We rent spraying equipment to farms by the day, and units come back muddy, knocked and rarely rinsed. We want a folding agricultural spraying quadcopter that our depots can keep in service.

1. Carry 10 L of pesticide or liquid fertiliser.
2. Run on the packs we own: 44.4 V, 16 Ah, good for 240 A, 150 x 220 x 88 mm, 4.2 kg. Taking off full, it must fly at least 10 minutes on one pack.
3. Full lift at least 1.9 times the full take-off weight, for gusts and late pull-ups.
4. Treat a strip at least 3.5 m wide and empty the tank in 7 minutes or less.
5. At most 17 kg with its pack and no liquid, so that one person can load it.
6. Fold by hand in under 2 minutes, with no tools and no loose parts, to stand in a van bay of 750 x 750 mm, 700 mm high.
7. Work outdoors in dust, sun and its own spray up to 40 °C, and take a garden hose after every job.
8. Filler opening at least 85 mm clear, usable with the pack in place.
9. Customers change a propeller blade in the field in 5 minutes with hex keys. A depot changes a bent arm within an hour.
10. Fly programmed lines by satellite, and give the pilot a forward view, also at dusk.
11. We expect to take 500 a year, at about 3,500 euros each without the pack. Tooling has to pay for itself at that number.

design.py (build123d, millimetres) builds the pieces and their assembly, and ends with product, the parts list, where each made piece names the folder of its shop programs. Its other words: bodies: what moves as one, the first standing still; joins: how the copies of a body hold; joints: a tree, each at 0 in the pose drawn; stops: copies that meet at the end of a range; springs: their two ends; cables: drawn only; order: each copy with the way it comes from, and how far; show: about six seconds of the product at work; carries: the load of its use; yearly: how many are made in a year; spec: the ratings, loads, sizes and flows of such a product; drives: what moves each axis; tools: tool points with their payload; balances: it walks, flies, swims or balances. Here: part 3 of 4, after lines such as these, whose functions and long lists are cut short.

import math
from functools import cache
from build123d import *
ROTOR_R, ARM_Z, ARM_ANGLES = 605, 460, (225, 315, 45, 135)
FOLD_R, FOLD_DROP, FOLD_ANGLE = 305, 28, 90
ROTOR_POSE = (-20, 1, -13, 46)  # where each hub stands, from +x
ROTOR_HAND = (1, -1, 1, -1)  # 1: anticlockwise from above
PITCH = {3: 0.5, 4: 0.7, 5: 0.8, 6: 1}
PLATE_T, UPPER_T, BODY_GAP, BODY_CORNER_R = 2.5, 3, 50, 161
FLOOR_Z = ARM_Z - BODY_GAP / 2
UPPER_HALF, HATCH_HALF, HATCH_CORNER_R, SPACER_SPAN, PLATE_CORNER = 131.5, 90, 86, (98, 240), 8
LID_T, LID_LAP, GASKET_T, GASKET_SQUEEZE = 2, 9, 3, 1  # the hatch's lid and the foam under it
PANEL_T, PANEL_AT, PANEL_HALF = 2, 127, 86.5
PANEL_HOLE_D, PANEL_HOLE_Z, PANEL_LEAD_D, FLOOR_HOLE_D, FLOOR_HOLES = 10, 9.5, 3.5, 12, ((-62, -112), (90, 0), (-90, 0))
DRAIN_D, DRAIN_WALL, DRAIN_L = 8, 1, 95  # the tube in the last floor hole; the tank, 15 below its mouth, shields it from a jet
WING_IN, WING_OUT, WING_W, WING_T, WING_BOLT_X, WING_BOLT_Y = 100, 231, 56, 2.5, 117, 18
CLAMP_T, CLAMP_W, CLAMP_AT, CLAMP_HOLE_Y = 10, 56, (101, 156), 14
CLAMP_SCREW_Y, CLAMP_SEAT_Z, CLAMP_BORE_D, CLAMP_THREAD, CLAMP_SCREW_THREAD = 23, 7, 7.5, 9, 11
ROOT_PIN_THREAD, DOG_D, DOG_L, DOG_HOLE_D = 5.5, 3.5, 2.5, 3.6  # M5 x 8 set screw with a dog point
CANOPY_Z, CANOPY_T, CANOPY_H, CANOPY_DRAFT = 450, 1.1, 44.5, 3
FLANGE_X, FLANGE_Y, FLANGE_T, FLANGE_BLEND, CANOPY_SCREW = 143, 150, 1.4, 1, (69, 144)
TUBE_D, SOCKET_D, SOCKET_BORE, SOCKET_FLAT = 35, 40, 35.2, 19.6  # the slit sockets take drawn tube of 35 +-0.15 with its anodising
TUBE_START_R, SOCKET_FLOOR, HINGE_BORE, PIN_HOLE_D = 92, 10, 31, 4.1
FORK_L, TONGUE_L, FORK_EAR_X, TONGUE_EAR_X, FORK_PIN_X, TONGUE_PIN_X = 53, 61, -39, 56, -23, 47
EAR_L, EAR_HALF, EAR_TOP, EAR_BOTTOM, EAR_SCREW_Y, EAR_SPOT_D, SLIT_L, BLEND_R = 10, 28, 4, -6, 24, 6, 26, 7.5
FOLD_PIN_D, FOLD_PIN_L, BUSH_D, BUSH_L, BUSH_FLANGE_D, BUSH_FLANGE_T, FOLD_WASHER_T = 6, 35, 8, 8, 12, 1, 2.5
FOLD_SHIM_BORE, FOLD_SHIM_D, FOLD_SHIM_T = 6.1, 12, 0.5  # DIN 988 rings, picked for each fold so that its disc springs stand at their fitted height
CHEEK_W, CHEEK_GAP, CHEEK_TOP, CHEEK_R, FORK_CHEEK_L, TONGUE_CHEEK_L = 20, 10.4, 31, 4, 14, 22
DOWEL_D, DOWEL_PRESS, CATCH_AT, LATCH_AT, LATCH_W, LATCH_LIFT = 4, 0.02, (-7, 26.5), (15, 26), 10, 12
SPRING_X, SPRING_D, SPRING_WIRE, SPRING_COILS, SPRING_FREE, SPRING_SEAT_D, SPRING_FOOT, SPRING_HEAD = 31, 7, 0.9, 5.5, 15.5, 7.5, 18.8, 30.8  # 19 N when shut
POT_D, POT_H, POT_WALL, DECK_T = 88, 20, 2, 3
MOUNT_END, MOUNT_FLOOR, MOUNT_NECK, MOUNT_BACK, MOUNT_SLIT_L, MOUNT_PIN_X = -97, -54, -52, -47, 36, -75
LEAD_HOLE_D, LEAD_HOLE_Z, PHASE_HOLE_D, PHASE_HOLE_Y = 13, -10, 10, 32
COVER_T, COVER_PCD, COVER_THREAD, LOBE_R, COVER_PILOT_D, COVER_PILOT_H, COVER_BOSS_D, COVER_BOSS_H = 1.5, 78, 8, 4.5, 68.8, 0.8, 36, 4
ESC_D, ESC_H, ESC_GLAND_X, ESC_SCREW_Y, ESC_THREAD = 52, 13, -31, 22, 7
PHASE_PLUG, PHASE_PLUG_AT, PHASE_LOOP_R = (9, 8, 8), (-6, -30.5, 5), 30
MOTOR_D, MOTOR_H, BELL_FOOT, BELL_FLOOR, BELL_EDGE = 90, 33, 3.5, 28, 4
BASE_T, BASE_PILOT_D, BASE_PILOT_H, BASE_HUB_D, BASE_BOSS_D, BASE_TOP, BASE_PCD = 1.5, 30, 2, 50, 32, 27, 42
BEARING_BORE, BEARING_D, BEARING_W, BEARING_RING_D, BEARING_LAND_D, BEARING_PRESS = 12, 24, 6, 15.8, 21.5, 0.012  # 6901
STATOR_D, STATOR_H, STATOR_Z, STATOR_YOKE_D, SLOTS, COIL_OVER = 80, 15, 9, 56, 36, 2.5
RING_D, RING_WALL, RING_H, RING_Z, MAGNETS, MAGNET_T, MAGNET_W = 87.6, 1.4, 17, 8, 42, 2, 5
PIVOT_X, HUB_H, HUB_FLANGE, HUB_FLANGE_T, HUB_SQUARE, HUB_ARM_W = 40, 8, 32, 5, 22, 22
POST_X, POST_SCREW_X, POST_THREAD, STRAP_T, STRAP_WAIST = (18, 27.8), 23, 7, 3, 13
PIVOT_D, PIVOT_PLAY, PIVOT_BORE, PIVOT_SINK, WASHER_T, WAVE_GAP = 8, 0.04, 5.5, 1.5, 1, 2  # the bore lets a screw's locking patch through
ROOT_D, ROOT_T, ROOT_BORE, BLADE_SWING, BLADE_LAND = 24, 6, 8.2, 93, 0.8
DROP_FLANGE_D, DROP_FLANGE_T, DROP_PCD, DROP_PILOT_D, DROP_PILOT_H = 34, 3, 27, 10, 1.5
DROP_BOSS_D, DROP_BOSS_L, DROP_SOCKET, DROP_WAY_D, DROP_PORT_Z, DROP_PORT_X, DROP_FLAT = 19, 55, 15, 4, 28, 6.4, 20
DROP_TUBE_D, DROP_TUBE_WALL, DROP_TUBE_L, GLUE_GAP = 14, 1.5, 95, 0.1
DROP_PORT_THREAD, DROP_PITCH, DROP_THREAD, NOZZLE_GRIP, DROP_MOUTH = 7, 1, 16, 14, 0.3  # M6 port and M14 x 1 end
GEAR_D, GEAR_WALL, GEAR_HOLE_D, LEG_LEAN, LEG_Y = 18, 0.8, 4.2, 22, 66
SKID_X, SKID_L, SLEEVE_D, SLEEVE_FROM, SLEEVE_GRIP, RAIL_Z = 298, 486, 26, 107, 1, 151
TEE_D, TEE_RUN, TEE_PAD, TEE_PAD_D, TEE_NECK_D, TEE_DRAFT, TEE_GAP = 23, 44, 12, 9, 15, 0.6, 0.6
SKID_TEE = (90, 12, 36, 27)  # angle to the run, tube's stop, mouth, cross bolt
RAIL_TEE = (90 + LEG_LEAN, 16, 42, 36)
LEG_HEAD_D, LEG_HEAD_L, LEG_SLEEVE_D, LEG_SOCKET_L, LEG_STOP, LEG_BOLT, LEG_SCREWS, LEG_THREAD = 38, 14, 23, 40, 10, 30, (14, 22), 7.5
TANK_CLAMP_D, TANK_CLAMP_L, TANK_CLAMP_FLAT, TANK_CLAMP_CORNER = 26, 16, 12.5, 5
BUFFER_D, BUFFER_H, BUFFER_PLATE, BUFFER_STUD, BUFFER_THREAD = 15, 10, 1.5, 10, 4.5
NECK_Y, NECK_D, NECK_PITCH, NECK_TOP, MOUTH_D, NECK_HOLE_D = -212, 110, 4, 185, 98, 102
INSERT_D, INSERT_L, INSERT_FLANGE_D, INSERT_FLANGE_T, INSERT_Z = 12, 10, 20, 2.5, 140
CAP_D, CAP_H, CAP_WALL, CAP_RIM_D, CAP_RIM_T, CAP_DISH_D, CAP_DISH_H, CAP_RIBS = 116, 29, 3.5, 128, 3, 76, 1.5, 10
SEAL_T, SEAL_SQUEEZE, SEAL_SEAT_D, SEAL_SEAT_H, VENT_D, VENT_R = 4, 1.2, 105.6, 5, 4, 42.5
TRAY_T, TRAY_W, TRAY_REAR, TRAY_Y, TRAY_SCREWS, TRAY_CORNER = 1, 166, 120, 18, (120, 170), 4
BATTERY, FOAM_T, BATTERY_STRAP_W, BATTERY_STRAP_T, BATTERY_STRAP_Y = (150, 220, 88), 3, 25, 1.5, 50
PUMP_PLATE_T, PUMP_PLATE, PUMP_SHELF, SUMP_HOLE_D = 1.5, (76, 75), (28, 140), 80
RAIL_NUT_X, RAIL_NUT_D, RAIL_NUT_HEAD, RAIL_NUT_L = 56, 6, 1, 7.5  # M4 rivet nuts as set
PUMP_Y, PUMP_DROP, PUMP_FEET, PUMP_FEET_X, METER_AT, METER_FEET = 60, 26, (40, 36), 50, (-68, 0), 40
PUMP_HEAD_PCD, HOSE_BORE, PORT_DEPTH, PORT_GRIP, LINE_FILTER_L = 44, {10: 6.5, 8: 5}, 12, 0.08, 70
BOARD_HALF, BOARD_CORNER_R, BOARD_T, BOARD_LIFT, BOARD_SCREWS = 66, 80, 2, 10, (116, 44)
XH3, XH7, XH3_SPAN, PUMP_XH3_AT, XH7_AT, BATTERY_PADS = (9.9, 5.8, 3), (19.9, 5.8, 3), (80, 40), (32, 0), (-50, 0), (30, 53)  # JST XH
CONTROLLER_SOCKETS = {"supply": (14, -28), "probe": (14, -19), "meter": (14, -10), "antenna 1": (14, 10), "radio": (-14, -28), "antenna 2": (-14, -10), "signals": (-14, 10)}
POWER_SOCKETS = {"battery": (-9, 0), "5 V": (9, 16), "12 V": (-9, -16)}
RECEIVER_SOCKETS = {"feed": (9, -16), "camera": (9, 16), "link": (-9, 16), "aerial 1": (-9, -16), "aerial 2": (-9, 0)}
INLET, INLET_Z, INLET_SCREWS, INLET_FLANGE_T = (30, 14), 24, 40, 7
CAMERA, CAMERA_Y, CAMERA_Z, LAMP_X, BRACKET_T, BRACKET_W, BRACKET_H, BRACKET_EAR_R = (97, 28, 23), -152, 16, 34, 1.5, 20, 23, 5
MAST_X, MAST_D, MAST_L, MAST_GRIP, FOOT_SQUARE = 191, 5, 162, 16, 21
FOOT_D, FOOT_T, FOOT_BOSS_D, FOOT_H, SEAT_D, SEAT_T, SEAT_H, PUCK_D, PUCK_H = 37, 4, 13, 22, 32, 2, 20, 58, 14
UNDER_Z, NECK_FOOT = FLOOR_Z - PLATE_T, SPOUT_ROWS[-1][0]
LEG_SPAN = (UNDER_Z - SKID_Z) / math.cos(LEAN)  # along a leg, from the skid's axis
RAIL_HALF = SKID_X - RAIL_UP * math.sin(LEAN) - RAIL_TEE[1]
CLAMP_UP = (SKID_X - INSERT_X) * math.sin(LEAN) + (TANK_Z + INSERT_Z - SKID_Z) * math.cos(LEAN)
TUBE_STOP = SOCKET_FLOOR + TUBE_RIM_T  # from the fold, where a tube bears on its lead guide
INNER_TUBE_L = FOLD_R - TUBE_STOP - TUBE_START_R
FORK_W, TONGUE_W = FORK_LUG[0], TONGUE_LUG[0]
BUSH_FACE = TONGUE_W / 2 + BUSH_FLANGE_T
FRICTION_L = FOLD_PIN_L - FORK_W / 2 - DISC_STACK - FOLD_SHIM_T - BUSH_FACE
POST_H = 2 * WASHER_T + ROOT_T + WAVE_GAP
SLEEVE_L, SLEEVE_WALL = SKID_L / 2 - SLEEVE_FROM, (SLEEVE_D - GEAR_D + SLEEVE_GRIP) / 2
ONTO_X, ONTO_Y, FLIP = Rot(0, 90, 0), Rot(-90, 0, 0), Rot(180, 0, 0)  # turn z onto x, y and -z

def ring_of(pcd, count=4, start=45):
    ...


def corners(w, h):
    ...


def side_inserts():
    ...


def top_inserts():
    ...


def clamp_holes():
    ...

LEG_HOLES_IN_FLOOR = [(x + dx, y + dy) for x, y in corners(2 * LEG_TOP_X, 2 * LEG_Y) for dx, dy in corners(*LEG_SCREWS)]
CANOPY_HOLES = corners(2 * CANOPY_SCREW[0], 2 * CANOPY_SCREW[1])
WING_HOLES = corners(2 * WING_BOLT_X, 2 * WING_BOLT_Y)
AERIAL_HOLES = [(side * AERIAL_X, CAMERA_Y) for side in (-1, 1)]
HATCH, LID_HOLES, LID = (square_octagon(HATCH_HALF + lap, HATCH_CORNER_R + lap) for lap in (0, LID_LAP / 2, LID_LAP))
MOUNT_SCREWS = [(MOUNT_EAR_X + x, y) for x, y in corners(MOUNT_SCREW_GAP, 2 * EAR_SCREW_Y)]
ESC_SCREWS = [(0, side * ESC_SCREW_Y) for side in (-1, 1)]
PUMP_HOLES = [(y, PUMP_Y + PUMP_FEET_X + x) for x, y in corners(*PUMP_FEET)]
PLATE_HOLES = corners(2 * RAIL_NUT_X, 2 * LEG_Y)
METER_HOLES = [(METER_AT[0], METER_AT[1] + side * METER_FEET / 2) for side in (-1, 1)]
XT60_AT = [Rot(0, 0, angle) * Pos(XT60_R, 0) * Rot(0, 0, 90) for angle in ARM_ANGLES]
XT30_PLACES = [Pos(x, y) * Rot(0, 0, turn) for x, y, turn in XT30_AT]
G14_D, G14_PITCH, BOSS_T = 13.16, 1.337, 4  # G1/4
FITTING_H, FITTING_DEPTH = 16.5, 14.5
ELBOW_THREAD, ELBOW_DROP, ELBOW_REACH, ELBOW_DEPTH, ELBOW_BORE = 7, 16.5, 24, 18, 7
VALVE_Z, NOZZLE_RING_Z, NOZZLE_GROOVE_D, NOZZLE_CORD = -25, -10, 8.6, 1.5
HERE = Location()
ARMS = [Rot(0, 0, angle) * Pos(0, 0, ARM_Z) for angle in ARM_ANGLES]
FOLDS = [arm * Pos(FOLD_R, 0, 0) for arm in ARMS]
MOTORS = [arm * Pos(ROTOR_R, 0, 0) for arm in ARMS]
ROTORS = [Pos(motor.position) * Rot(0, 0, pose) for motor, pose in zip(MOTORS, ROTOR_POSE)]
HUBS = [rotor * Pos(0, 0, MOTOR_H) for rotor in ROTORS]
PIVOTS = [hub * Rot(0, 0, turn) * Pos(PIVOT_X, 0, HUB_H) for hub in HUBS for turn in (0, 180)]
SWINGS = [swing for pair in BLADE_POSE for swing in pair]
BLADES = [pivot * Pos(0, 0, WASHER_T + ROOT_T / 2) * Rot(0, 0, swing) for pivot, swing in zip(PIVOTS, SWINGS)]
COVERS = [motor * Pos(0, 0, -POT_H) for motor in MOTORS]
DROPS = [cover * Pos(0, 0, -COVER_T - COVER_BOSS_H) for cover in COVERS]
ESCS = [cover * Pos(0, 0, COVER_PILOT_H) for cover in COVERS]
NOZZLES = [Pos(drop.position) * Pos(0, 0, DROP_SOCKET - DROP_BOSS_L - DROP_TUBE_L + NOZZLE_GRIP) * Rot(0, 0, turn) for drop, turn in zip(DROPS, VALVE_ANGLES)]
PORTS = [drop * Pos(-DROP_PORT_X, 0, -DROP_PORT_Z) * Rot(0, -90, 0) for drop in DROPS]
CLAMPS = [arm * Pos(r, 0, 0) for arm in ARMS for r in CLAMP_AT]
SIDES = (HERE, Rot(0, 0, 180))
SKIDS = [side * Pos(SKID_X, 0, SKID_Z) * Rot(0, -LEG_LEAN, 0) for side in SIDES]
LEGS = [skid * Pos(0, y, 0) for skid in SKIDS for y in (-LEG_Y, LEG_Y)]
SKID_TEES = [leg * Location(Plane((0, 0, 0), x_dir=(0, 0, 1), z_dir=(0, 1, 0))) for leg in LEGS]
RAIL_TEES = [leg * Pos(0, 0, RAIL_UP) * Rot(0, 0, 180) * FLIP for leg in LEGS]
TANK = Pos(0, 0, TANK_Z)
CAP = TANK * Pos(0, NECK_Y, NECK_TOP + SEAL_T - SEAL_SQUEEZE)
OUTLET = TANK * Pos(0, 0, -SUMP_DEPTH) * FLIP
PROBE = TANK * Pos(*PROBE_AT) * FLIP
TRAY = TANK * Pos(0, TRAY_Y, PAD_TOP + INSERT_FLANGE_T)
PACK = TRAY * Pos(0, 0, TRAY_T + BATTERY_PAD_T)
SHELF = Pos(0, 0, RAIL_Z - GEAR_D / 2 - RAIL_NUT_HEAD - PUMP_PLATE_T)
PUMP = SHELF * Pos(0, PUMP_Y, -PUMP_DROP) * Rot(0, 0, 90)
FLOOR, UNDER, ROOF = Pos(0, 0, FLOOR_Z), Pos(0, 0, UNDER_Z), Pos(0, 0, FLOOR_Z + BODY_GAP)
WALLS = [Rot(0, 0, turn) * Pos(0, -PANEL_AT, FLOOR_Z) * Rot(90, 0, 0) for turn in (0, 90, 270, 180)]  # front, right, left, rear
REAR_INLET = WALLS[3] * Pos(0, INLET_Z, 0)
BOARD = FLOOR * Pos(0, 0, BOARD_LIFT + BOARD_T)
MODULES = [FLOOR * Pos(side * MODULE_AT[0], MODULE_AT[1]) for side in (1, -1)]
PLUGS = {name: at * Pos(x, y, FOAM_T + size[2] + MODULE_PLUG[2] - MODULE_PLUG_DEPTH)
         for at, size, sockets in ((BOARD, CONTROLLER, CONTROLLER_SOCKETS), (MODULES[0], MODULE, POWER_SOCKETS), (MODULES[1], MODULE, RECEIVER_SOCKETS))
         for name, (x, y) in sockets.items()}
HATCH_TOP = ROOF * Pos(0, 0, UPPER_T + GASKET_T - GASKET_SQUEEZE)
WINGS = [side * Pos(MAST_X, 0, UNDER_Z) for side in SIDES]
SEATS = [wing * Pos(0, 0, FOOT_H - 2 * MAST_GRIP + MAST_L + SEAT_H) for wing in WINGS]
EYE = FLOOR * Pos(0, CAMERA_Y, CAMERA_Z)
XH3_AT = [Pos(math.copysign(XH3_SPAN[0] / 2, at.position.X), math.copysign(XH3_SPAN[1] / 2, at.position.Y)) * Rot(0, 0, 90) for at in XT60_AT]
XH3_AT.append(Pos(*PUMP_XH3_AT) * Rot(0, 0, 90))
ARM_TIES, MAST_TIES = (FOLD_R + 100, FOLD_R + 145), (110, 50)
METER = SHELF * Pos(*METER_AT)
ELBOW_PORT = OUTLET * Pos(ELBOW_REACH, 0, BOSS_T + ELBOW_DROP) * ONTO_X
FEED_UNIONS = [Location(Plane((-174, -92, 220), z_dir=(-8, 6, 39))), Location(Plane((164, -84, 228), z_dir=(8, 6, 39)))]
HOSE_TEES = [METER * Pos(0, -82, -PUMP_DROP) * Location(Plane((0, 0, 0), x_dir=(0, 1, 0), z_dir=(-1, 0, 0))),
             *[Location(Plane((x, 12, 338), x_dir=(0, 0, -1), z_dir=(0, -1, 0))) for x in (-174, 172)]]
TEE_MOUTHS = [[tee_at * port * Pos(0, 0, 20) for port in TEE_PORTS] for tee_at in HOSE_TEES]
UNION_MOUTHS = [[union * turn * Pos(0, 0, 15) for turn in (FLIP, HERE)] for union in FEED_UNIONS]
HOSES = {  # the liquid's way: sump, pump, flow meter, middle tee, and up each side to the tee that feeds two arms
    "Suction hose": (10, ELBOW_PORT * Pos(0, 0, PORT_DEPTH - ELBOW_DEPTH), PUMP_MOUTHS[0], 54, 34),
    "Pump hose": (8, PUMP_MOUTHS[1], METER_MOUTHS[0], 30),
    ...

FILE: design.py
def each(frames, *places):
    return [frame * place for frame in frames for place in places]


def spots(points, z=0, turn=HERE):
    return [Pos(x, y, z) * turn for x, y, *_ in points]


def across(at, half):
    """A cross bolt's head and nut, on both sides of a frame along its y."""
    return at * ONTO_Y * Pos(0, 0, half), at * ONTO_Y * FLIP * Pos(0, 0, half)


EARS = [(x, side * EAR_SCREW_Y) for x in (FORK_EAR_X, TONGUE_EAR_X) for side in (-1, 1)]
TEE_BOLTS = [across(tee_at * at, TEE_PAD) for tee_at in SKID_TEES for at in (HERE, Rot(0, SKID_TEE[0], 0) * Pos(0, 0, SKID_TEE[3]))]
TEE_BOLTS += [across(at, TEE_PAD) for at in RAIL_TEES] + [across(leg * Pos(0, 0, LEG_SPAN - LEG_BOLT), LEG_SLEEVE_D / 2) for leg in LEGS]
RAIL_BOLTS = [across(at * Rot(0, RAIL_TEE[0], 0) * Pos(0, 0, RAIL_TEE[3]), TEE_PAD + 2) for at in RAIL_TEES]

AT = {
    "Lower plate": [UNDER], "Upper plate": [ROOF], "Wall panel": WALLS[:3], "Rear panel": WALLS[3:],
    "Panel grommet": each(WALLS[:3], Pos(0, PANEL_HOLE_Z, PANEL_T)), "Floor grommet": spots(FLOOR_HOLES, FLOOR_Z),
    "Drain tube": spots(FLOOR_HOLES[2:], FLOOR_Z - DRAIN_L),
    "Root clamp": CLAMPS, "Clamp screw": each(CLAMPS, Pos(0, CLAMP_SCREW_Y, CLAMP_SEAT_Z)),
    "Root pin": each(ARMS, Pos(CLAMP_AT[0], 0, TUBE_D / 2 + ROOT_PIN_THREAD)),
    "Root seal": each(ARMS, Pos(CLAMP_AT[1] - CLAMP_T / 2 - GASKET_T, 0, 0) * ONTO_X * Rot(0, 0, 90)),
    "Hatch gasket": [ROOF * Pos(0, 0, UPPER_T)], "Hatch lid": [HATCH_TOP], "Lid screw": each([HATCH_TOP], *spots(LID_HOLES, LID_T)),
    "Floor screw": spots(clamp_holes(), UNDER_Z, FLIP), "Roof screw": spots(clamp_holes(), FLOOR_Z + BODY_GAP + UPPER_T),
    "Plate spacer": spots(corners(*SPACER_SPAN), FLOOR_Z), "Spacer screw": spots(corners(*SPACER_SPAN), FLOOR_Z + BODY_GAP + UPPER_T),
    "Canopy": [Pos(0, 0, CANOPY_Z)], "Canopy post": spots(CANOPY_HOLES, FLOOR_Z),
    "Canopy screw": spots(CANOPY_HOLES, CANOPY_Z + FLANGE_T), "Post screw": spots(CANOPY_HOLES + corners(*BOARD_SCREWS) + corners(*SPACER_SPAN), UNDER_Z, FLIP),
    "Side plate": each(WINGS, Pos(0, 0, -WING_T)), "Side plate bolt": spots(WING_HOLES, UNDER_Z - WING_T, FLIP), "Side plate nut": spots(WING_HOLES, FLOOR_Z),
    "Mast foot": WINGS, "Foot bolt": each(WINGS, *spots(corners(FOOT_SQUARE, FOOT_SQUARE), FOOT_T)),
    "Foot nut": each(WINGS, *spots(corners(FOOT_SQUARE, FOOT_SQUARE), -WING_T, FLIP)),
    "Mast": each(WINGS, Pos(0, 0, FOOT_H - MAST_GRIP)), "Antenna seat": each(SEATS, FLIP), "Antenna": SEATS, "Mast tie": each(WINGS, *[Pos(0, 0, z) for z in MAST_TIES]),
    "Camera bracket": [FLOOR * Pos(0, CAMERA_Y)], "Camera": [EYE],
    "Camera screw": [EYE * Rot(0, turn, 0) * Pos(0, 0, CAMERA[0] / 2 + BRACKET_T) for turn in (-90, 90)],
    "Camera lens": [EYE * Pos(0, -CAMERA[1] / 2) * Rot(90, 0, 0)],
    "Lamp lens": [EYE * Pos(side * LAMP_X, 2 - CAMERA[1] / 2, -1) * Rot(90, 0, 0) for side in (-1, 1)],
    "Aerial": spots(AERIAL_HOLES, UNDER_Z, FLIP), "Aerial screw": spots(AERIAL_HOLES, FLOOR_Z + BRACKET_T),
    "Board post": spots(corners(*BOARD_SCREWS), FLOOR_Z), "Distribution board": [BOARD * Pos(0, 0, -BOARD_T)],
    "Board screw": each([BOARD], *spots(corners(*BOARD_SCREWS))),
    "Motor socket": each([BOARD], *XT60_AT), "Throttle socket": each([BOARD], *XH3_AT),
    "Supply socket": each([BOARD], *XT30_PLACES), "Signal socket": [BOARD * Pos(*XH7_AT) * Rot(0, 0, 90)],
    "Module pad": [BOARD, *MODULES], "Flight controller": [BOARD * Pos(0, 0, FOAM_T)],
    "Power module": [MODULES[0] * Pos(0, 0, FOAM_T)], "Receiver": [MODULES[1] * Pos(0, 0, FOAM_T)], "Module plug": list(PLUGS.values()),
    "Power inlet": [REAR_INLET], "Inlet screw": [REAR_INLET * Pos(side * INLET_SCREWS / 2, 0, PANEL_T) for side in (-1, 1)],

    "Inner tube": each(ARMS, Pos(TUBE_START_R, 0, 0) * ONTO_X), "Arm boot": each(ARMS, Pos(BODY_CORNER_R, 0, 0) * ONTO_X),
    "Hinge fork": FOLDS, "Hinge tongue": FOLDS, "Outer tube": each(FOLDS, Pos(TUBE_STOP, 0, 0) * ONTO_X),
    "Fork guide": each(FOLDS, ONTO_X * Pos(0, 0, -SOCKET_FLOOR)), "Tongue guide": each(FOLDS, ONTO_X * FLIP * Pos(0, 0, -SOCKET_FLOOR)),
    "Fork screw": each(FOLDS, *spots(EARS[:2], EAR_TOP)), "Tongue screw": each(FOLDS, *spots(EARS[2:], EAR_TOP)),
    "Fork rivet": each(FOLDS, Pos(FORK_PIN_X, 0, SOCKET_FLAT)),
    "Tube rivet": each(FOLDS, *[Pos(x, 0, SOCKET_FLAT) for x in (TONGUE_PIN_X, ROTOR_R - FOLD_R + MOUNT_PIN_X)]),
    "Fold bush": each(FOLDS, *across(Pos(0, 0, -FOLD_DROP), TONGUE_W / 2)),
    "Fold bolt": each(FOLDS, Pos(0, -FORK_W / 2, -FOLD_DROP) * ONTO_Y), "Fold washer": each(FOLDS, across(Pos(0, 0, -FOLD_DROP), FORK_W / 2)[1]),
    "Fold nut": each(FOLDS, across(Pos(0, 0, -FOLD_DROP), FORK_W / 2 + FOLD_WASHER_T)[1]),
    "Friction sleeve": each(FOLDS, across(Pos(0, 0, -FOLD_DROP), BUSH_FACE)[0]), "Fold shim": each(FOLDS, across(Pos(0, 0, -FOLD_DROP), BUSH_FACE + FRICTION_L)[0]),

    "Fold spring": each(FOLDS, across(Pos(0, 0, -FOLD_DROP), BUSH_FACE + FRICTION_L + FOLD_SHIM_T)[0]),
    "Catch pin": each(FOLDS, Pos(CATCH_AT[0], -CHEEK_W / 2, CATCH_AT[1]) * ONTO_Y), "Latch pin": each(FOLDS, Pos(LATCH_AT[0], -CHEEK_W / 2, LATCH_AT[1]) * ONTO_Y),
    "Latch": each(FOLDS, Pos(LATCH_AT[0], 0, LATCH_AT[1])), "Latch spring": each(FOLDS, Pos(SPRING_X, 0, SPRING_FOOT)),
    "Hose tie": each(ARMS, *[Pos(r, 0, 0) * ONTO_X for r in ARM_TIES]),
    "Motor mount": MOTORS, "Mount screw": each(MOTORS, *spots(MOUNT_SCREWS, EAR_TOP)),
    "Lead sleeve": each(MOTORS, Pos(MOUNT_FLOOR, 0, LEAD_HOLE_Z) * ONTO_X), "Phase sleeve": each(MOTORS, Pos(0, PHASE_HOLE_Y, -DECK_T - 0.5)),
    "Motor base": MOTORS, "Motor screw": each(MOTORS, *spots(ring_of(BASE_PCD), -DECK_T, FLIP)),
    "Stator core": each(MOTORS, Pos(0, 0, STATOR_Z)), "Bearing outer ring": each(MOTORS, HERE, Pos(0, 0, BASE_TOP - BEARING_W)),
    "Controller cover": COVERS, "Speed controller": ESCS, "Phase plug": each(ESCS, Pos(*PHASE_PLUG_AT) * ONTO_X),
    "Controller screw": each(COVERS, *spots(ESC_SCREWS, -COVER_T, FLIP)),
    "Cover screw": each(COVERS, *spots(ring_of(COVER_PCD), -COVER_T, FLIP)),
    "Nozzle flange": DROPS, "Flange screw": each(DROPS, *spots(ring_of(DROP_PCD), -DROP_FLANGE_T, FLIP)),
    "Drop tube": each(DROPS, Pos(0, 0, DROP_SOCKET - DROP_BOSS_L) * FLIP),
    "Nozzle fitting": PORTS, "Fitting collar": each(PORTS, Pos(0, 0, FITTING_H)),
    "Nozzle body": NOZZLES, "Valve cap": each(NOZZLES, Pos(0, 0, VALVE_Z) * ONTO_X), "Nozzle gasket": each(NOZZLES, Pos(0, 0, -52)),
    "Nozzle seal": each(NOZZLES, Pos(0, 0, NOZZLE_RING_Z)), "Nozzle tip": [Pos(nozzle.position) * Rot(0, 0, 90) for nozzle in NOZZLES],
    "Line filter": PORTS, "Filter collar": each(PORTS, Pos(0, 0, LINE_FILTER_L)),

    "Motor bell": ROTORS, "Magnet ring": each(ROTORS, Pos(0, 0, RING_Z)), "Bearing shim": each(ROTORS, Pos(0, 0, BASE_TOP)),
    "Bearing spacer": each(ROTORS, Pos(0, 0, BEARING_W)), "Shaft washer": each(ROTORS, FLIP), "Shaft screw": each(ROTORS, Pos(0, 0, -1.2) * FLIP),
    "Prop hub": HUBS, "Hub screw": each(HUBS, *spots(corners(HUB_SQUARE, HUB_SQUARE), HUB_FLANGE_T)),
    "Hub strap": each(HUBS, Pos(0, 0, HUB_H + POST_H)),
    "Strap screw": each(HUBS, *[Pos(side * POST_SCREW_X, 0, HUB_H + POST_H + STRAP_T) for side in (-1, 1)]),
    "Blade sleeve": each(PIVOTS, Pos(0, 0, -PIVOT_SINK)), "Blade bolt": each(PIVOTS, Pos(0, 0, POST_H + STRAP_T)),
    "Lower washer": PIVOTS, "Upper washer": each(PIVOTS, Pos(0, 0, WASHER_T + ROOT_T)),
    "Wave spring": each(PIVOTS, Pos(0, 0, 2 * WASHER_T + ROOT_T)),
    "Blade CCW": [at for k, at in enumerate(BLADES) if ROTOR_HAND[k // 2] > 0], "Blade CW": [at for k, at in enumerate(BLADES) if ROTOR_HAND[k // 2] < 0],

    "Skid": each(SKIDS, Pos(0, -SKID_L / 2, 0) * ONTO_Y),
    "Skid sleeve": each(SKIDS, *[turn * Pos(0, SLEEVE_FROM, 0) * ONTO_Y for turn in SIDES]),
    "Skid plug": each(SKIDS, *[turn * Pos(0, SKID_L / 2, 0) * ONTO_Y for turn in SIDES]),
    "Skid tee": SKID_TEES, "Rail tee left": RAIL_TEES, "Rail tee right": RAIL_TEES,
    "Leg": each(LEGS, Pos(0, 0, SKID_TEE[1])), "Leg socket": each(LEGS, Pos(0, 0, LEG_SPAN)),
    "Leg screw": spots(LEG_HOLES_IN_FLOOR, FLOOR_Z),
    "Gear bolt": [head for head, _ in TEE_BOLTS], "Gear nut": [nut for _, nut in TEE_BOLTS],
    "Rail bolt": [head for head, _ in RAIL_BOLTS], "Rail nut": [nut for _, nut in RAIL_BOLTS],
    "Cross rail": [Pos(-RAIL_HALF, y, RAIL_Z) * ONTO_X for y in (-LEG_Y, LEG_Y)],
    "Tank clamp": each(LEGS, Pos(0, 0, CLAMP_UP)), "Tank bolt": each(LEGS, Pos(TANK_CLAMP_FLAT, 0, CLAMP_UP) * ONTO_X),

    "Tank": [TANK], "Filler neck": [TANK * Pos(0, NECK_Y)], "Tank insert": each([TANK], *side_inserts(), *top_inserts()), "Tank boss": [OUTLET, PROBE],
    "Buffer stud": [TANK * at * Pos(0, 0, INSERT_FLANGE_T) for at in side_inserts()],
    "Strainer": [OUTLET * Pos(0, 0, BOSS_T - ELBOW_THREAD) * FLIP], "Outlet elbow": [OUTLET * Pos(0, 0, BOSS_T)],
    "Elbow collar": [ELBOW_PORT], "Level probe": [PROBE * Pos(0, 0, BOSS_T)],
    "Cap": [CAP], "Cap seal": [CAP * Pos(0, 0, -SEAL_T)], "Cap vent": [CAP * Pos(0, -VENT_R, CAP_WALL)],
    "Battery tray": [TRAY], "Tray screw": each([TRAY], *spots(corners(*TRAY_SCREWS), TRAY_T)), "Battery pad": [TRAY * Pos(0, 0, TRAY_T)],
    "Battery": [PACK], "Battery strap": [TRAY * Pos(0, side * BATTERY_STRAP_Y) for side in (-1, 1)], "Tail strap": [PACK * Pos(0, 0, 1)],
    "Pump plate": [SHELF], "Pump plate nut": spots(PLATE_HOLES, RAIL_Z - GEAR_D / 2, FLIP), "Pump plate screw": each([SHELF], *spots(PLATE_HOLES, 0, FLIP)),
    "Pump case": [PUMP], "Pump screw": each([SHELF], *spots(PUMP_HOLES, PUMP_PLATE_T)),
    "Pump head screw": each([PUMP * Rot(0, -90, 0)], *spots(ring_of(PUMP_HEAD_PCD), 15)),
    "Flow meter": [METER], "Meter screw": each([SHELF], *spots(METER_HOLES, PUMP_PLATE_T)),
    "Hose tee": HOSE_TEES, "Tee collar": [at for mouths in TEE_MOUTHS for at in mouths],
    "Feed union": FEED_UNIONS, "Feed union collar": [at for mouths in UNION_MOUTHS for at in mouths],
    **{name: [HERE] for name in HOSES},
}
SAME_PLACE = {
    "Stator winding": "Stator core", "Bearing inner ring": "Bearing outer ring", "Motor shaft": "Motor bell", "Nozzle cap": "Nozzle body", "Tube bung": "Inner tube",
    "Motor plug": "Motor socket", "Throttle plug": "Throttle socket", "Supply plug": "Supply socket", "Signal plug": "Signal socket",
    "Battery plug": "Power inlet", "Pump head": "Pump case", "Pump rotor": "Pump case", "Buffer rubber": "Buffer stud", "Buffer nut": "Buffer stud",
}
AT |= {name: AT[other] for name, other in SAME_PLACE.items()}


# ---- Pieces

ALLOY, HARD_ALLOY, SHEET, NYLON, A2 = "aluminium 6061-T6", "aluminium 7075-T6", "aluminium 5052-H32", "PA6-GF30", "stainless steel A2"
ANODISED, CARBON, BRIGHT, BLACK_STEEL = "black anodised", "#222228 anodised", "stainless steel", "blackened steel"
NATURAL, YELLOW, BLUE = "#e6e6ee plastic", "#f0b81e plastic", "#2450c8 plastic"
MOTOR_KIT = "frameless outrunner motor 8015, 36 slots, 42 magnets, 100 rpm/V, 44.4 V 55 A, potted"  # 5 N m at 52 A; 3,840 rpm takes 42 V
PUMP_UNIT = "diaphragm pump with brushless motor, controller and bypass valve set to 3.5 bar, 44.4 V 60 W, 5 L/min, IP67"
CAMERA_UNIT = "720p camera with two LED lamps, 12 V 5 W"
NOZZLE = "spray nozzle with M14 x 1 socket, anti-drip valve, quick cap and flat-fan tip 110-01"
FITTING, ELBOW = "push-in fitting M6, 6 mm tube, straight, 10 bar", "push-in elbow G1/4, 10 mm tube, 10 bar"
# These two and the level probe come with an O-ring captive under the hexagon, which is drawn as part of it
BUFFER = "rubber buffer mount 15 x 10 M4, chloroprene, stud 10 mm and tapped hole"
DOWEL = "hardened dowel pin 4 m6 x 20, stainless C1, ISO 8734"
FILTER, UNION, TEE = "plug-in line filter, 6 mm stem to 8 mm tube, 100 mesh", "push-in union, 8 mm tube", "push-in tee, 8 mm tube"


def made(folder, material, finish, **more):
    return {"folder": folder, "material": material, "finish": finish, **more}


def bought(name, finish, material=None, grams=None, **more):
    return {"bought": name, "finish": finish, **({"material": material} if material else {}), **({"grams": grams} if grams else {}), **more}


def thread(d, start, end, male=False, pitch=None):
    return {"male": male, "d": d, "pitch": pitch or PITCH[d], "from": start, "to": end}


PIECES = {
    "Lower plate": made("lower_plate", HARD_ALLOY, CARBON),
    "Upper plate": made("upper_plate", HARD_ALLOY, CARBON),
    "Hatch gasket": made("hatch_gasket", "foam", "black foam"),
    "Hatch lid": made("hatch_lid", SHEET, ANODISED),
    "Lid screw": bought("ISO7380 M3x8", BLACK_STEEL, A2),
    "Wall panel": made("wall_panel", "ASA", "black plastic"),
    "Rear panel": made("rear_panel", SHEET, ANODISED),
    "Panel grommet": bought("sealing grommet for a 10 mm hole, 3 to 5 mm lead, 2 mm panel", "black rubber", "rubber EPDM", 0.7),
    "Floor grommet": bought("rubber grommet for a 12 mm hole, 12 x 8, 2.5 mm panel", "black rubber", "rubber", 0.9),
    "Drain tube": made("drain_tube", ALLOY, ANODISED),
    "Root clamp": made("root_clamp", ALLOY, ANODISED),
    "Clamp screw": bought("ISO4762 M4x16", BLACK_STEEL, A2),
    "Root pin": bought("dog-point set screw ISO 4028 M5 x 8", BRIGHT, A2, 0.8, threads=[thread(5, (0, 0, 0), (0, 0, -ROOT_PIN_THREAD), male=True)]),
    "Root seal": made("root_seal", "foam", "black foam"),
    "Floor screw": bought("ISO7380 M4x10", BLACK_STEEL, A2),
    "Roof screw": bought("ISO7380 M4x10", BLACK_STEEL, A2),
    "Plate spacer": bought("hexagon spacer M3 x 50, tapped through, aluminium", ANODISED, "aluminium", 2.6, threads=[thread(3, (0, 0, 0), (0, 0, BODY_GAP))]),
    "Spacer screw": bought("ISO7380 M3x8", BLACK_STEEL, A2),
    "Canopy": made("canopy", "ASA", "white plastic"),
    "Canopy post": bought("hexagon spacer M3 x 15, tapped through, aluminium", ANODISED, "aluminium", 0.9, threads=[thread(3, (0, 0, 0), (0, 0, CANOPY_Z - FLOOR_Z))]),
    "Canopy screw": bought("ISO7380 M3x6", BLACK_STEEL, A2),
    "Post screw": bought("ISO7380 M3x8", BLACK_STEEL, A2),
    "Side plate": made("side_plate", HARD_ALLOY, CARBON),
    "Side plate bolt": bought("ISO7380 M4x12", BLACK_STEEL, A2),
    "Side plate nut": bought("ISO10511 M4", BLACK_STEEL, A2),
    "Mast foot": made("mast_foot", ALLOY, ANODISED),
    "Foot bolt": bought("ISO7380 M3x12", BRIGHT, A2),
    "Foot nut": bought("ISO10511 M3", BLACK_STEEL, A2),
    "Mast": made("mast", HARD_ALLOY, CARBON),
    "Antenna seat": made("antenna_seat", ALLOY, ANODISED),
    "Antenna": bought("satellite antenna with compass, 58 mm, 5 V 0.5 W", "white plastic", "ABS", 40),
    "Mast tie": bought("cable tie 2.5 x 100", "black plastic", "PA6", 0.2, flexible=True),
    "Camera bracket": made("camera_bracket", SHEET, ANODISED),
    "Camera": bought(CAMERA_UNIT, "black plastic", "ABS", 55, threads=[thread(3, (side * CAMERA[0] / 2, 0, 0), (side * (CAMERA[0] / 2 - 8), 0, 0)) for side in (-1, 1)]),
    "Camera screw": bought("ISO7380 M3x8", BLACK_STEEL, A2),
    "Camera lens": bought(CAMERA_UNIT, "#101018 plastic", "glass", 1),
    "Lamp lens": bought(CAMERA_UNIT, "white plastic", "PC", 1),
    "Aerial": bought("receiver aerial 2.4 GHz with lead", "black rubber", "ABS", 7, threads=[thread(3, (0, 0, 0), (0, 0, 8))]),
    "Aerial screw": bought("ISO7380 M3x10", BLACK_STEEL, A2),
    "Board post": bought("hexagon spacer M3 x 10, tapped through, aluminium", ANODISED, "aluminium", 0.6, threads=[thread(3, (0, 0, 0), (0, 0, BOARD_LIFT))]),
    "Distribution board": made("distribution_board", "FR4", "black plastic"),
    "Board screw": bought("ISO7380 M3x6", BRIGHT, A2),
    "Motor socket": bought("XT60 board socket, 60 A", YELLOW, "PA6", 3.5),
    "Motor plug": bought("XT60 plug, angled, 60 A", YELLOW, "PA6", 4),
    "Throttle socket": bought("JST XH board socket, 3 pins, 3 A", "white plastic", "PA6", 0.4),
    "Throttle plug": bought("JST XH plug, 3 pins, 3 A", "white plastic", "PA6", 0.4),
    "Supply socket": bought("XT30 board socket, 15 A", YELLOW, "PA6", 1),
    "Supply plug": bought("XT30 plug, 15 A", YELLOW, "PA6", 1),
    "Signal socket": bought("JST XH board socket, 7 pins, 3 A", "white plastic", "PA6", 0.8),
    "Signal plug": bought("JST XH plug, 7 pins, 3 A", "white plastic", "PA6", 0.8),
    "Module pad": made("module_pad", "foam", "dark grey foam"),
    "Flight controller": bought("flight controller with two processors and inertial units, 5 V 3 W", ANODISED, "aluminium", 87),
    "Power module": bought("power module 12S to 12 V 2 A and 5 V 3 A, with battery monitor", ANODISED, "aluminium", 40),
    "Receiver": bought("radio receiver with video link, 2.4 GHz, 12 V 2 W", "black plastic", "ABS", 25),
    "Module plug": bought("keyed plug of a module's lead set, 3 A", "white plastic", "PA6", 0.3),
    "Power inlet": bought("two-pole anti-spark panel socket, 150 A, 250 A peak", YELLOW, "PA6", 22, threads=[thread(3, (side * INLET_SCREWS / 2, 0, 0), (side * INLET_SCREWS / 2, 0, -INLET_FLANGE_T)) for side in (-1, 1)]),
    "Inlet screw": bought("ISO7380 M3x8", BLACK_STEEL, A2),
    "Battery plug": bought("two-pole anti-spark plug, 150 A, 250 A peak", YELLOW, "PA6", 20),
    "Inner tube": made("inner_tube", HARD_ALLOY, CARBON),
    "Tube bung": made("tube_bung", "rubber EPDM", "black rubber"),
    "Fork guide": made("lead_guide", "acetal (POM)", "black plastic"),
    "Tongue guide": made("lead_guide", "acetal (POM)", "black plastic"),
    "Arm boot": made("arm_boot", "rubber EPDM", "black rubber"),
    "Hinge fork": made("hinge_fork", ALLOY, ANODISED),
    "Hinge tongue": made("hinge_tongue", ALLOY, ANODISED),
    "Outer tube": made("outer_tube", HARD_ALLOY, CARBON),
    "Fork screw": bought("ISO4762 M3x10", BRIGHT, A2),
    "Tongue screw": bought("ISO4762 M3x10", BRIGHT, A2),
    "Fork rivet": bought("closed-end blind rivet 4 x 8, dome, aluminium", "aluminium", "aluminium", 0.7, set=True),
    "Tube rivet": bought("closed-end blind rivet 4 x 8, dome, aluminium", "aluminium", "aluminium", 0.7, set=True),
    "Fold bush": bought("flanged plain bush 6 x 8 x 8, flange 12, plastic", "dark grey plastic", "filled pa6 with solid lubricant", 0.35),
    "Fold bolt": bought("shoulder screw 6 x 35, M5, ISO 7379, 12.9", BLACK_STEEL, "alloy steel 12.9, zinc flake coated", 11.5, threads=[thread(5, (0, 0, -2.4), (0, 0, -9.5), male=True)]),
    "Friction sleeve": made("friction_sleeve", "stainless steel 303", BRIGHT),
    "Fold shim": bought("shim ring 6 x 12 x 0.5, stainless, DIN 988; packed to suit from 0.35 to 1.2", BRIGHT, "stainless spring steel", 0.33),
    "Fold spring": bought("disc springs DIN 2093 A, 12.5 x 6.2 x 0.7, stacked 2 x 2, free length 3.4, 1200 N at 3", BRIGHT, "stainless spring steel", 2),
    "Fold washer": bought("spacer washer 5.3 x 10 x 2.5", BLACK_STEEL, "stainless steel 304", 1.1),
    "Fold nut": bought("ISO7040 M5", BLACK_STEEL, A2),
    "Catch pin": bought(DOWEL, BRIGHT, "stainless steel 420, hardened", 2),
    "Latch pin": bought(DOWEL, BRIGHT, "stainless steel 420, hardened", 2),
    "Latch": made("latch", HARD_ALLOY, ANODISED),
    "Latch spring": made("latch_spring", "stainless spring steel 301", BRIGHT),
    "Hose tie": bought("cable tie 3.6 x 200", "black plastic", "PA6", 0.7, flexible=True),
    "Motor mount": made("motor_mount", ALLOY, ANODISED),
    "Mount screw": bought("ISO4762 M3x10", BRIGHT, A2),
    "Lead sleeve": bought("rubber cable bush 11 x 13 x 13", "black rubber", "rubber EPDM", 0.6),
    "Phase sleeve": bought("rubber cable bush 8 x 10 x 5.5", "black rubber", "rubber EPDM", 0.2),
    "Motor base": made("motor_base", ALLOY, ANODISED),
    "Motor screw": bought("ISO7380 M4x10", BLACK_STEEL, A2),
    "Stator core": bought(MOTOR_KIT, "dark grey paint", "electrical steel", 160),
    "Stator winding": bought(MOTOR_KIT, "copper", "copper", 75),
    "Magnet ring": bought(MOTOR_KIT, "nickel", "steel and neodymium", 95),
    "Bearing outer ring": bought("BEARING 6901", BRIGHT),
    "Bearing inner ring": bought("BEARING 6901", BRIGHT),
    "Controller cover": made("controller_cover", ALLOY, ANODISED),
    "Speed controller": bought("field-oriented speed controller, potted with its cable, IP67, 12S 44.4 V 80 A, limit set to 55 A", "black plastic", "epoxy", 70,
                               threads=[thread(3, (x, y, 0), (x, y, ESC_THREAD)) for x, y in ESC_SCREWS]),
    "Controller screw": bought("ISO7380 M3x8", BLACK_STEEL, A2),
    "Phase plug": bought("sealed three-pole plug, IP67, 60 A", "black plastic", "PA6", 3),
    "Cover screw": bought("ISO7380 M3x8", BLACK_STEEL, A2),
    "Nozzle flange": made("nozzle_flange", ALLOY, ANODISED),
    "Flange screw": bought("ISO7380 M3x8", BRIGHT, A2),
    "Drop tube": made("drop_tube", ALLOY, ANODISED, threads=[thread(DROP_TUBE_D, (0, 0, DROP_TUBE_L), (0, 0, DROP_TUBE_L - DROP_THREAD), True, DROP_PITCH)]),
    "Nozzle fitting": bought(FITTING, "nickel", "brass", 11, threads=[thread(6, (0, 0, 0), (0, 0, -5), male=True)]),
    "Fitting collar": bought(FITTING, "black plastic", "acetal (POM)", 0.3),
    "Nozzle body": bought(NOZZLE, "black plastic", "PA6", 12, threads=[thread(DROP_TUBE_D, (0, 0, 0), (0, 0, -NOZZLE_GRIP), pitch=DROP_PITCH)]),
    "Nozzle seal": bought(NOZZLE, "black rubber", "rubber FKM", 0.1),
    "Valve cap": bought(NOZZLE, "black plastic", "PA6", 8),
    "Nozzle cap": bought(NOZZLE, "#12965a plastic", "acetal (POM)", 7),
    "Nozzle tip": bought(NOZZLE, "#12965a plastic", "acetal (POM)", 1.5),
    "Nozzle gasket": bought(NOZZLE, "black rubber", "rubber FKM", 0.6),
    "Line filter": bought(FILTER, "black plastic", "PBT", 7),
    "Filter collar": bought(FILTER, BLUE, "acetal (POM)", 0.4),
    "Motor bell": made("motor_bell", ALLOY, ANODISED),
    "Motor shaft": made("motor_shaft", "stainless steel 303", BRIGHT),
    "Bearing shim": bought("inner-ring shim 12 x 15.5 x 1", BRIGHT, "stainless steel 304", 0.6),
    "Bearing spacer": made("bearing_spacer", ALLOY, "aluminium"),
    "Shaft washer": bought("large washer ISO 7093 M5, 5.3 x 15 x 1.2", BRIGHT, "stainless steel 304", 1.5),
    "Shaft screw": bought("ISO7380 M5x10", BRIGHT, A2),
    "Prop hub": made("prop_hub", HARD_ALLOY, ANODISED),
    "Hub screw": bought("ISO7380 M4x10", BRIGHT, A2),
    "Hub strap": made("hub_strap", HARD_ALLOY, ANODISED),
    "Strap screw": bought("ISO7380 M3x8", BLACK_STEEL, A2),
    "Blade sleeve": made("blade_sleeve", "stainless steel 303", BRIGHT),
    "Blade bolt": bought("ISO7380 M5x20", BLACK_STEEL, A2),
    "Lower washer": bought("nylon washer 8.4 x 16 x 1", "black plastic", "PA6", 0.2),
    "Upper washer": bought("nylon washer 8.4 x 16 x 1", "black plastic", "PA6", 0.2),
    "Wave spring": bought("crest-to-crest wave spring 12 x 9, free length 4.3, 60 N at 2", BRIGHT, "stainless spring steel", 0.3),
    "Blade CCW": made("blade_ccw", NYLON, "#1c1e24 plastic"),
    "Blade CW": made("blade_cw", NYLON, "#1c1e24 plastic"),
    "Skid": made("skid", HARD_ALLOY, ANODISED),
    "Skid sleeve": made("skid_sleeve", "foam", "black foam"),
    "Skid plug": bought("ribbed tube end plug, for tube dia. 18 x 0.8-2", "black plastic", "LDPE", 2),
    "Skid tee": made("skid_tee", NYLON, "black plastic"),
    "Rail tee left": made("rail_tee_left", NYLON, "black plastic"),
    "Rail tee right": made("rail_tee_right", NYLON, "black plastic"),
    "Leg": made("leg", HARD_ALLOY, ANODISED),
    "Leg socket": made("leg_socket", ALLOY, ANODISED),
    "Leg screw": bought("ISO7380 M4x8", BLACK_STEEL, A2),
    "Gear bolt": bought("ISO7380 M4x30", BLACK_STEEL, A2),
    "Gear nut": bought("ISO10511 M4", BLACK_STEEL, A2),
    "Rail bolt": bought("ISO7380 M4x35", BLACK_STEEL, A2),
    "Rail nut": bought("ISO10511 M4", BLACK_STEEL, A2),
    "Cross rail": made("cross_rail", HARD_ALLOY, ANODISED),
    "Tank clamp": made("tank_clamp", ALLOY, ANODISED),
    "Tank bolt": bought("ISO4762 M4x30", BLACK_STEEL, A2),
    "Buffer stud": bought(BUFFER, BRIGHT, "stainless steel 304", 2.9, threads=[thread(4, (0, 0, 0), (0, 0, -BUFFER_STUD), male=True)]),
    "Buffer rubber": bought(BUFFER, "black rubber", "rubber CR", 1.5),
    "Buffer nut": bought(BUFFER, BRIGHT, "stainless steel 304", 2.3, threads=[thread(4, (0, 0, BUFFER_H), (0, 0, BUFFER_H - BUFFER_THREAD))]),
    "Tank": made("tank", "HDPE", NATURAL),
    "Filler neck": bought("spin-weld filler neck, thread 110 x 4", NATURAL, "HDPE", 63, threads=[thread(NECK_D, (0, 0, NECK_TOP - NECK_PITCH), (0, 0, NECK_TOP - 26), True, NECK_PITCH)]),
    "Tank insert": bought("spin-weld boss with blind brass thread M4", NATURAL, "HDPE", 3.5, threads=[thread(4, (0, 0, INSERT_FLANGE_T), (0, 0, 1.5 - INSERT_L))]),
    "Tank boss": bought("spin-weld tank fitting G1/4", NATURAL, "HDPE", 4.5, threads=[thread(G14_D, (0, 0, BOSS_T), (0, 0, -8), pitch=G14_PITCH)]),
    "Strainer": bought("finger strainer 10 x 40 with sprung spigot, 50 mesh", BRIGHT, "stainless steel 316", 3),
    "Outlet elbow": bought(ELBOW, "black plastic", "PBT", 23, threads=[thread(G14_D, (0, 0, 0), (0, 0, -ELBOW_THREAD), True, G14_PITCH)]),
    "Elbow collar": bought(ELBOW, BLUE, "acetal (POM)", 0.6),
    "Level probe": bought("capacitive level probe G1/4 x 150, 5 V", "black plastic", "PP", 19, threads=[thread(G14_D, (0, 0, 0), (0, 0, -8), True, G14_PITCH)]),
    "Cap": made("cap", "PP", NATURAL, threads=[thread(NECK_D, (0, 0, CAP_WALL - CAP_H), (0, 0, -SEAL_SEAT_H), False, NECK_PITCH)]),
    "Cap seal": made("cap_seal", "foam", "black foam"),
    "Cap vent": bought("snap-in one-way vent for a 4 mm hole", NATURAL, "silicone", 0.1),
    "Battery tray": made("battery_tray", SHEET, ANODISED),
    "Tray screw": bought("ISO7380 M4x8", BLACK_STEEL, A2),
    "Battery pad": made("battery_pad", "foam", "dark grey foam"),
    "Battery": bought("hard-case lithium-polymer battery 12S 44.4 V 16 Ah 15C, with balancing, protection and thermistor", "dark grey plastic", "ABS", 4200),
    "Battery strap": bought("hook-and-loop strap 25 x 600 with buckle", "black fabric", "fabric", 16),
    "Tail strap": bought("hook-and-loop strap 20 x 900 with buckle", "black fabric", "fabric", 19),
    "Pump plate": made("pump_plate", HARD_ALLOY, ANODISED),
    "Pump plate screw": bought("ISO7380 M4x10", BLACK_STEEL, A2),
    "Pump plate nut": bought("blind rivet nut M4, flat head, sheet 0.5-3, steel", "zinc steel", "zinc steel", 1.4, set=True, threads=[thread(4, (0, 0, -3), (0, 0, -RAIL_NUT_L))]),
    "Pump case": bought(PUMP_UNIT, ANODISED, "aluminium", 215, threads=[thread(4, (PUMP_FEET_X + x, y, PUMP_DROP), (PUMP_FEET_X + x, y, PUMP_DROP - 8)) for x, y in corners(*PUMP_FEET)]
                        + [thread(3, (12, y, z), (22, y, z)) for y, z in ring_of(PUMP_HEAD_PCD)]),
    "Pump head": bought(PUMP_UNIT, "black plastic", "PA6", 83),
    "Pump rotor": bought(PUMP_UNIT, "steel", "steel", 90),
    "Pump head screw": bought("ISO4762 M3x35", BRIGHT, A2),
    "Pump screw": bought("ISO7380 M4x8", BLACK_STEEL, A2),
    "Flow meter": bought("turbine flow meter 0.3 to 6 L/min, 5 V", "black plastic", "PA6", 35, threads=[thread(3, (0, side * METER_FEET / 2, 0), (0, side * METER_FEET / 2, -7)) for side in (-1, 1)]),
    "Meter screw": bought("ISO7380 M3x8", BLACK_STEEL, A2),
    "Hose tee": bought(TEE, "black plastic", "PBT", 9),
    "Tee collar": bought(TEE, BLUE, "acetal (POM)", 0.4),
    "Feed union": bought(UNION, "black plastic", "PBT", 5),
    "Feed union collar": bought(UNION, BLUE, "acetal (POM)", 0.4),
    "Suction hose": bought("polyurethane tube 10 x 6.5, cut to length", "clear", "TPU", 8, flexible=True, tube=10),
    "Pump hose": bought("polyurethane tube 8 x 5, cut to length", "clear", "TPU", 2.8, flexible=True, tube=8),
    "Meter hose": bought("polyurethane tube 8 x 5, cut to length", "clear", "TPU", 1.7, flexible=True, tube=8),
    "Left feed hose": bought("polyurethane tube 8 x 5, cut to length", "clear", "TPU", 5.6, flexible=True, tube=8),
    "Right feed hose": bought("polyurethane tube 8 x 5, cut to length", "clear", "TPU", 9.7, flexible=True, tube=8),
    "Left riser hose": bought("polyurethane tube 8 x 5, cut to length", "clear", "TPU", 5.6, flexible=True, tube=8),
    "Right riser hose": bought("polyurethane tube 8 x 5, cut to length", "clear", "TPU", 5.6, flexible=True, tube=8),
}


def copies(*names, share=0, of=1):
    """The copies of these pieces, or one of so many equal shares of them."""
    return [f"{name}-{k + 1}" for name in names for k in range(share * len(AT[name]) // of, (share + 1) * len(AT[name]) // of)]


def on_arm(k, *names):
    return copies(*names, share=k, of=4)


def blade_name(n):
    return f"Blade {'CCW' if ROTOR_HAND[n // 2] > 0 else 'CW'}-{n // 4 * 2 + n % 2 + 1}"


def point(frame, x=0, y=0, z=0):
    return [round(v, 3) for v in (frame * Pos(x, y, z)).position]


def way(frame, x=0, y=0, z=0):
    return [round(b - a, 6) for a, b in zip(frame.position, (frame * Pos(x, y, z)).position)]


def place_of(copy):
    name, _, number = copy.rpartition("-")
    return AT[name][int(number) - 1]


def paired(first, second, join):
    """Joins each copy of the first piece to its share of the second's."""
    return [[a, b, join] for k, a in enumerate(copies(first)) for b in copies(second, share=k, of=len(AT[first]))]


# ---- What moves

ARM, LATCH, ROTOR, FOLD = ([f"{word} {k + 1}" for k in range(4)] for word in ("arm", "latch", "rotor", "fold"))
BLADE = [f"blade {k + 1}{end}" for k in range(4) for end in "ab"]
ON_ARM = ("Hinge tongue", "Outer tube", "Tongue screw", "Tube rivet", "Fold bush", "Latch pin", "Latch spring", "Hose tie", "Motor mount", "Mount screw",
          "Lead sleeve", "Phase sleeve", "Motor base", "Motor screw", "Stator core", "Stator winding", "Bearing outer ring", "Controller cover", "Speed controller", "Cover screw",
          "Nozzle flange", "Flange screw", "Drop tube", "Nozzle fitting", "Fitting collar", "Nozzle body", "Valve cap", "Nozzle cap", "Nozzle tip",
          "Nozzle gasket", "Nozzle seal", "Line filter", "Filter collar", "Tongue guide", "Controller screw", "Phase plug")
ON_ROTOR = ("Motor bell", "Motor shaft", "Magnet ring", "Bearing inner ring", "Bearing shim", "Bearing spacer", "Shaft washer", "Shaft screw", "Prop hub",
            "Hub screw", "Hub strap", "Strap screw", "Blade sleeve", "Blade bolt", "Lower washer", "Upper washer", "Wave spring")
BODIES = {"frame": ["Lower plate-1"], "pump rotor": ["Pump rotor-1"], "cap": ["Cap-1", "Cap seal-1", "Cap vent-1"]}
JOINTS = [
    {"name": "pump", "type": "hinge", "on": "frame", "moves": "pump rotor", "at": point(PUMP, 60), "axis": way(PUMP, 1)},
    {"name": "cap", "type": "screw", "on": "frame", "moves": "cap", "at": point(CAP), "axis": [0, 0, 1], "pitch": NECK_PITCH, "range": [0, 6 * 360], "comes_out": True},
]
STOPS, STOWED = [], []
for k in range(4):
    a, b = 2 * k, 2 * k + 1
    turn = (ARM_ANGLES[k] + 90 - ROTOR_POSE[k]) % 360  # the hub across the arm, both blades along it
    STOWED.append({ROTOR[k]: turn * ROTOR_HAND[k] % 360, BLADE[a]: 90 - SWINGS[a], BLADE[b]: -90 - SWINGS[b]})
    BODIES |= {ARM[k]: on_arm(k, *ON_ARM), LATCH[k]: on_arm(k, "Latch"), ROTOR[k]: on_arm(k, *ON_ROTOR), BLADE[a]: [blade_name(a)], BLADE[b]: [blade_name(b)]}
    JOINTS += [
        {"name": FOLD[k], "type": "hinge", "on": "frame", "moves": ARM[k], "at": point(FOLDS[k], z=-FOLD_DROP), "axis": way(FOLDS[k], y=1), "range": [0, FOLD_ANGLE],
         "after": {**STOWED[k], LATCH[k]: LATCH_LIFT}, "holds_by": on_arm(k, "Latch", "Catch pin")},  # folded, its weight and the disc springs' friction keep it on the heel
        {"name": LATCH[k], "type": "hinge", "on": ARM[k], "moves": LATCH[k], "at": point(AT["Latch"][k]), "axis": way(FOLDS[k], y=1), "range": [0, LATCH_LIFT]},
        {"name": ROTOR[k], "type": "hinge", "on": ARM[k], "moves": ROTOR[k], "at": point(ROTORS[k], z=MOTOR_H / 2), "axis": [0, 0, ROTOR_HAND[k]]},
        *[{"name": BLADE[n], "type": "hinge", "on": ROTOR[k], "moves": BLADE[n], "at": point(BLADES[n]), "axis": [0, 0, 1],
           "range": [-BLADE_SWING - SWINGS[n], BLADE_SWING - SWINGS[n]], "holds_by": [f"Upper washer-{n + 1}", blade_name(n)]} for n in (a, b)],
    ]
    STOPS += [{"joint": FOLD[k], "at": at, "between": on_arm(k, "Hinge tongue", "Hinge fork")} for at in (0, FOLD_ANGLE)]
    STOPS += [{"joint": LATCH[k], "at": at, "between": on_arm(k, "Latch", "Hinge tongue")} for at in (0, LATCH_LIFT)]
    STOPS += [{"joint": BLADE[n], "at": side * BLADE_SWING - SWINGS[n], "between": [blade_name(n), f"Prop hub-{k + 1}"]} for n in (a, b) for side in (-1, 1)]

# Every screw without a lock nut gets medium threadlocker, and the bearings' outer rings retaining compound; the body's panels are bedded
# in silicone sealant, which also fills two floor grommets round their leads. None of these is listed as a join
JOINS = [
    *paired("Inner tube", "Root clamp", "clamp"), *paired("Inner tube", "Hinge fork", "clamp"), *paired("Inner tube", "Arm boot", "press"),
    *paired("Inner tube", "Tube bung", "press"), *[[f"Root clamp-{2 * k + 2}", f"Root seal-{k + 1}", "glue"] for k in range(4)], ["Hatch lid-1", "Hatch gasket-1", "glue"],
    *paired("Outer tube", "Hinge tongue", "clamp"), *paired("Outer tube", "Motor mount", "clamp"), *paired("Outer tube", "Hose tie", "tie"),
    *paired("Hinge fork", "Catch pin", "press"), *paired("Hinge tongue", "Latch pin", "press"), *paired("Hinge tongue", "Fold bush", "press"),
    *paired("Motor base", "Bearing outer ring", "press"), *paired("Motor base", "Stator core", "glue"), *paired("Motor bell", "Magnet ring", "glue"),
    *paired("Motor mount", "Lead sleeve", "press"), *paired("Motor mount", "Phase sleeve", "press"),
    *paired("Motor bell", "Motor shaft", "press"),
    *paired("Nozzle flange", "Drop tube", "glue"),  # bonded with the nozzle on it, turned to its place
    *paired("Mast foot", "Mast", "glue"), *paired("Mast", "Antenna seat", "glue"), *paired("Antenna seat", "Antenna", "glue"), *paired("Mast", "Mast tie", "tie"),
    *paired("Wall panel", "Panel grommet", "snap"), *paired("Lower plate", "Floor grommet", "snap"), ["Floor grommet-3", "Drain tube-1", "glue"],
    *paired("Skid", "Skid sleeve", "press"), *paired("Skid", "Skid plug", "press"),
    *paired("Tank", "Tank insert", "weld"), *paired("Tank", "Tank boss", "weld"), *paired("Tank", "Filler neck", "weld"),  # spin-welded
    ["Outlet elbow-1", "Strainer-1", "press"], ["Cap-1", "Cap seal-1", "press"], ["Cap-1", "Cap vent-1", "snap"],
    *[join for held in ("Battery", "Battery tray") for strap in ("Battery strap", "Tail strap") for join in paired(held, strap, "tie")],  # drawn tight and closed by hook and loop
    ["Battery tray-1", "Battery pad-1", "glue"],  # all foam pads and the body's foam seals are self-adhesive

    *[[pad_copy, other, "glue"] for pad_copy, *others in (("Module pad-1", "Distribution board-1", "Flight controller-1"), ("Module pad-2", "Lower plate-1", "Power module-1"),
                                                          ("Module pad-3", "Lower plate-1", "Receiver-1")) for other in others],
    *[join for kind in ("Motor", "Throttle", "Supply", "Signal")
      for join in paired("Distribution board", f"{kind} socket", "solder") + paired(f"{kind} socket", f"{kind} plug", "press")],
    ["Power inlet-1", "Battery plug-1", "press"], *paired("Speed controller", "Phase plug", "press"),
    *[[unit, f"Module plug-{list(PLUGS).index(name) + 1}", "press"] for unit, sockets in
      (("Flight controller-1", CONTROLLER_SOCKETS), ("Power module-1", POWER_SOCKETS), ("Receiver-1", RECEIVER_SOCKETS)) for name in sockets],
    *paired("Nozzle fitting", "Line filter", "press"),
    *[[f"{name}-1", port, "press"] for name, ports in zip(HOSES, (
        ("Outlet elbow-1", "Pump head-1"), ("Pump head-1", "Flow meter-1"), ("Flow meter-1", "Hose tee-1"), ("Hose tee-1", "Feed union-1"),
        ("Hose tee-1", "Feed union-2"), ("Feed union-1", "Hose tee-2"), ("Feed union-2", "Hose tee-3"))) for port in ports],
]


# ---- Order of assembly

def put(names, direction=None, travel=40):
    return [{"put": names, **({"from": direction, "travel": travel} if direction else {})}]


def drive(names, travel=20, sense=1):
    """Each copy goes in along its own z; those that share a direction go in one step."""
    steps = {}
    for copy in names:
        steps.setdefault(tuple(round(v, 4) + 0.0 for v in way(place_of(copy), z=sense)), []).append(copy)
    return [step for direction, group in steps.items() for step in put(group, list(direction), travel)]


def group(name, steps, direction, travel):
    return [{"group": name, "steps": steps}, *put([f"@{name}"], direction, travel)]


def fit(names, how):
    return [{"put": names, "in_place": how}]


ABOVE, BELOW = [0, 0, 1], [0, 0, -1]


def side_frame(s):
    def mine(*names):
        return copies(*names, share=s, of=2)
    up, along = way(SKIDS[s], z=1), way(SKIDS[s], y=1)
    bolts = [[f"Gear {part}-{n + 1}" for n in (*range(4 * s, 4 * s + 4), 8 + 2 * s, 9 + 2 * s, 12 + 2 * s, 13 + 2 * s)] for part in ("bolt", "nut")]
    steps = put(mine("Skid")) + put(mine("Skid tee")[:1], [-v for v in along], SKID_L / 2) + put(mine("Skid tee")[1:], along, SKID_L / 2)
    steps += drive(mine("Skid sleeve"), SLEEVE_L + 10) + drive(mine("Skid plug")) + put(mine("Leg"), up)
    steps += put(mine("Rail tee left"), along, 20) + put(mine("Rail tee right"), [-v for v in along], 20)
    for name in ("Tank clamp", "Leg socket"):
        steps += put(mine(name), up, LEG_SPAN)
    return group(f"side frame {s + 1}", steps + drive(bolts[0], 35) + drive(bolts[1]), way(SIDES[s], 1), 60)


def arm_unit(k):
    def mine(*names):
        return on_arm(k, *names)
    out, back, side = way(ARMS[k], 1), way(ARMS[k], -1), way(ARMS[k], y=1)
    rings = list(zip(mine("Bearing outer ring"), mine("Bearing inner ring")))
    bell = put(mine("Motor bell")) + put(mine("Magnet ring"), BELOW) + put(mine("Motor shaft"), ABOVE) + put(mine("Bearing shim"), BELOW)
    motor = (put(mine("Motor base")) + put(list(rings[1]), ABOVE) + put(mine("Bearing spacer"), BELOW) + put(list(rings[0]), BELOW)
             + put(mine("Stator core", "Stator winding"), ABOVE) + group(f"bell {k + 1}", bell, ABOVE, 40) + drive(mine("Shaft washer")) + drive(mine("Shaft screw")))
    drop = (put(mine("Controller cover")) + put(mine("Speed controller"), ABOVE) + drive(mine("Controller screw")) + drive(mine("Phase plug"))
            + put(mine("Nozzle flange"), BELOW) + drive(mine("Flange screw"))
            + put(mine("Nozzle fitting", "Fitting collar"), back) + put(mine("Line filter", "Filter collar"), back) + put(mine("Drop tube"), BELOW)
            + put(mine("Nozzle body", "Nozzle seal", "Valve cap", "Nozzle gasket", "Nozzle tip", "Nozzle cap"), BELOW))
    power = (put(mine("Motor mount")) + put(mine("Lead sleeve"), back, 60) + group(f"motor {k + 1}", motor, ABOVE, 40) + drive(mine("Motor screw"))
             + put(mine("Phase sleeve"), BELOW) + group(f"drop {k + 1}", drop, BELOW, 30) + drive(mine("Cover screw")))
    outer = (put(mine("Hinge tongue")) + drive(mine("Fold bush")) + put(mine("Tongue guide"), out, 70) + put(mine("Outer tube"), out, 60)
             + group(f"power unit {k + 1}", power, out, 60) + drive(mine("Tube rivet")) + drive(mine("Tongue screw", "Mount screw")))
    sleeve = [{"put": mine("Friction sleeve"), "path": [way(ARMS[k], y=-FRICTION_L), way(ARMS[k], 30)]}]  # from inside the fork
    steps = (put(mine("Hinge fork")) + put(mine("Catch pin"), side) + sleeve + put(mine("Fork guide"), back, 60) + put(mine("Inner tube"), back, 60)
             + drive(mine("Fork rivet")) + drive(mine("Fork screw")) + put(mine("Arm boot"), back, INNER_TUBE_L) + put(mine("Tube bung"), back)
             + group(f"outer arm {k + 1}", outer, out, 30) + drive(mine("Fold shim")) + drive(mine("Fold spring")) + drive(mine("Fold bolt"), 50)
             + drive(mine("Fold washer")) + drive(mine("Fold nut")) + put(mine("Latch spring"), ABOVE) + put(mine("Latch"), ABOVE) + put(mine("Latch pin"), side))
    return group(f"arm {k + 1}", steps, out, 90)


def propeller(k):
    def mine(*names):
        return on_arm(k, *names)
    steps = (put(mine("Prop hub")) + drive(mine("Blade sleeve")) + drive(mine("Lower washer")) + put([blade_name(2 * k), blade_name(2 * k + 1)], ABOVE)
             + drive(mine("Upper washer")) + drive(mine("Wave spring")) + drive(mine("Hub strap")) + drive(mine("Blade bolt"), 25) + drive(mine("Strap screw")))
    return group(f"propeller {k + 1}", steps, ABOVE, 30) + drive(mine("Hub screw"), 25)
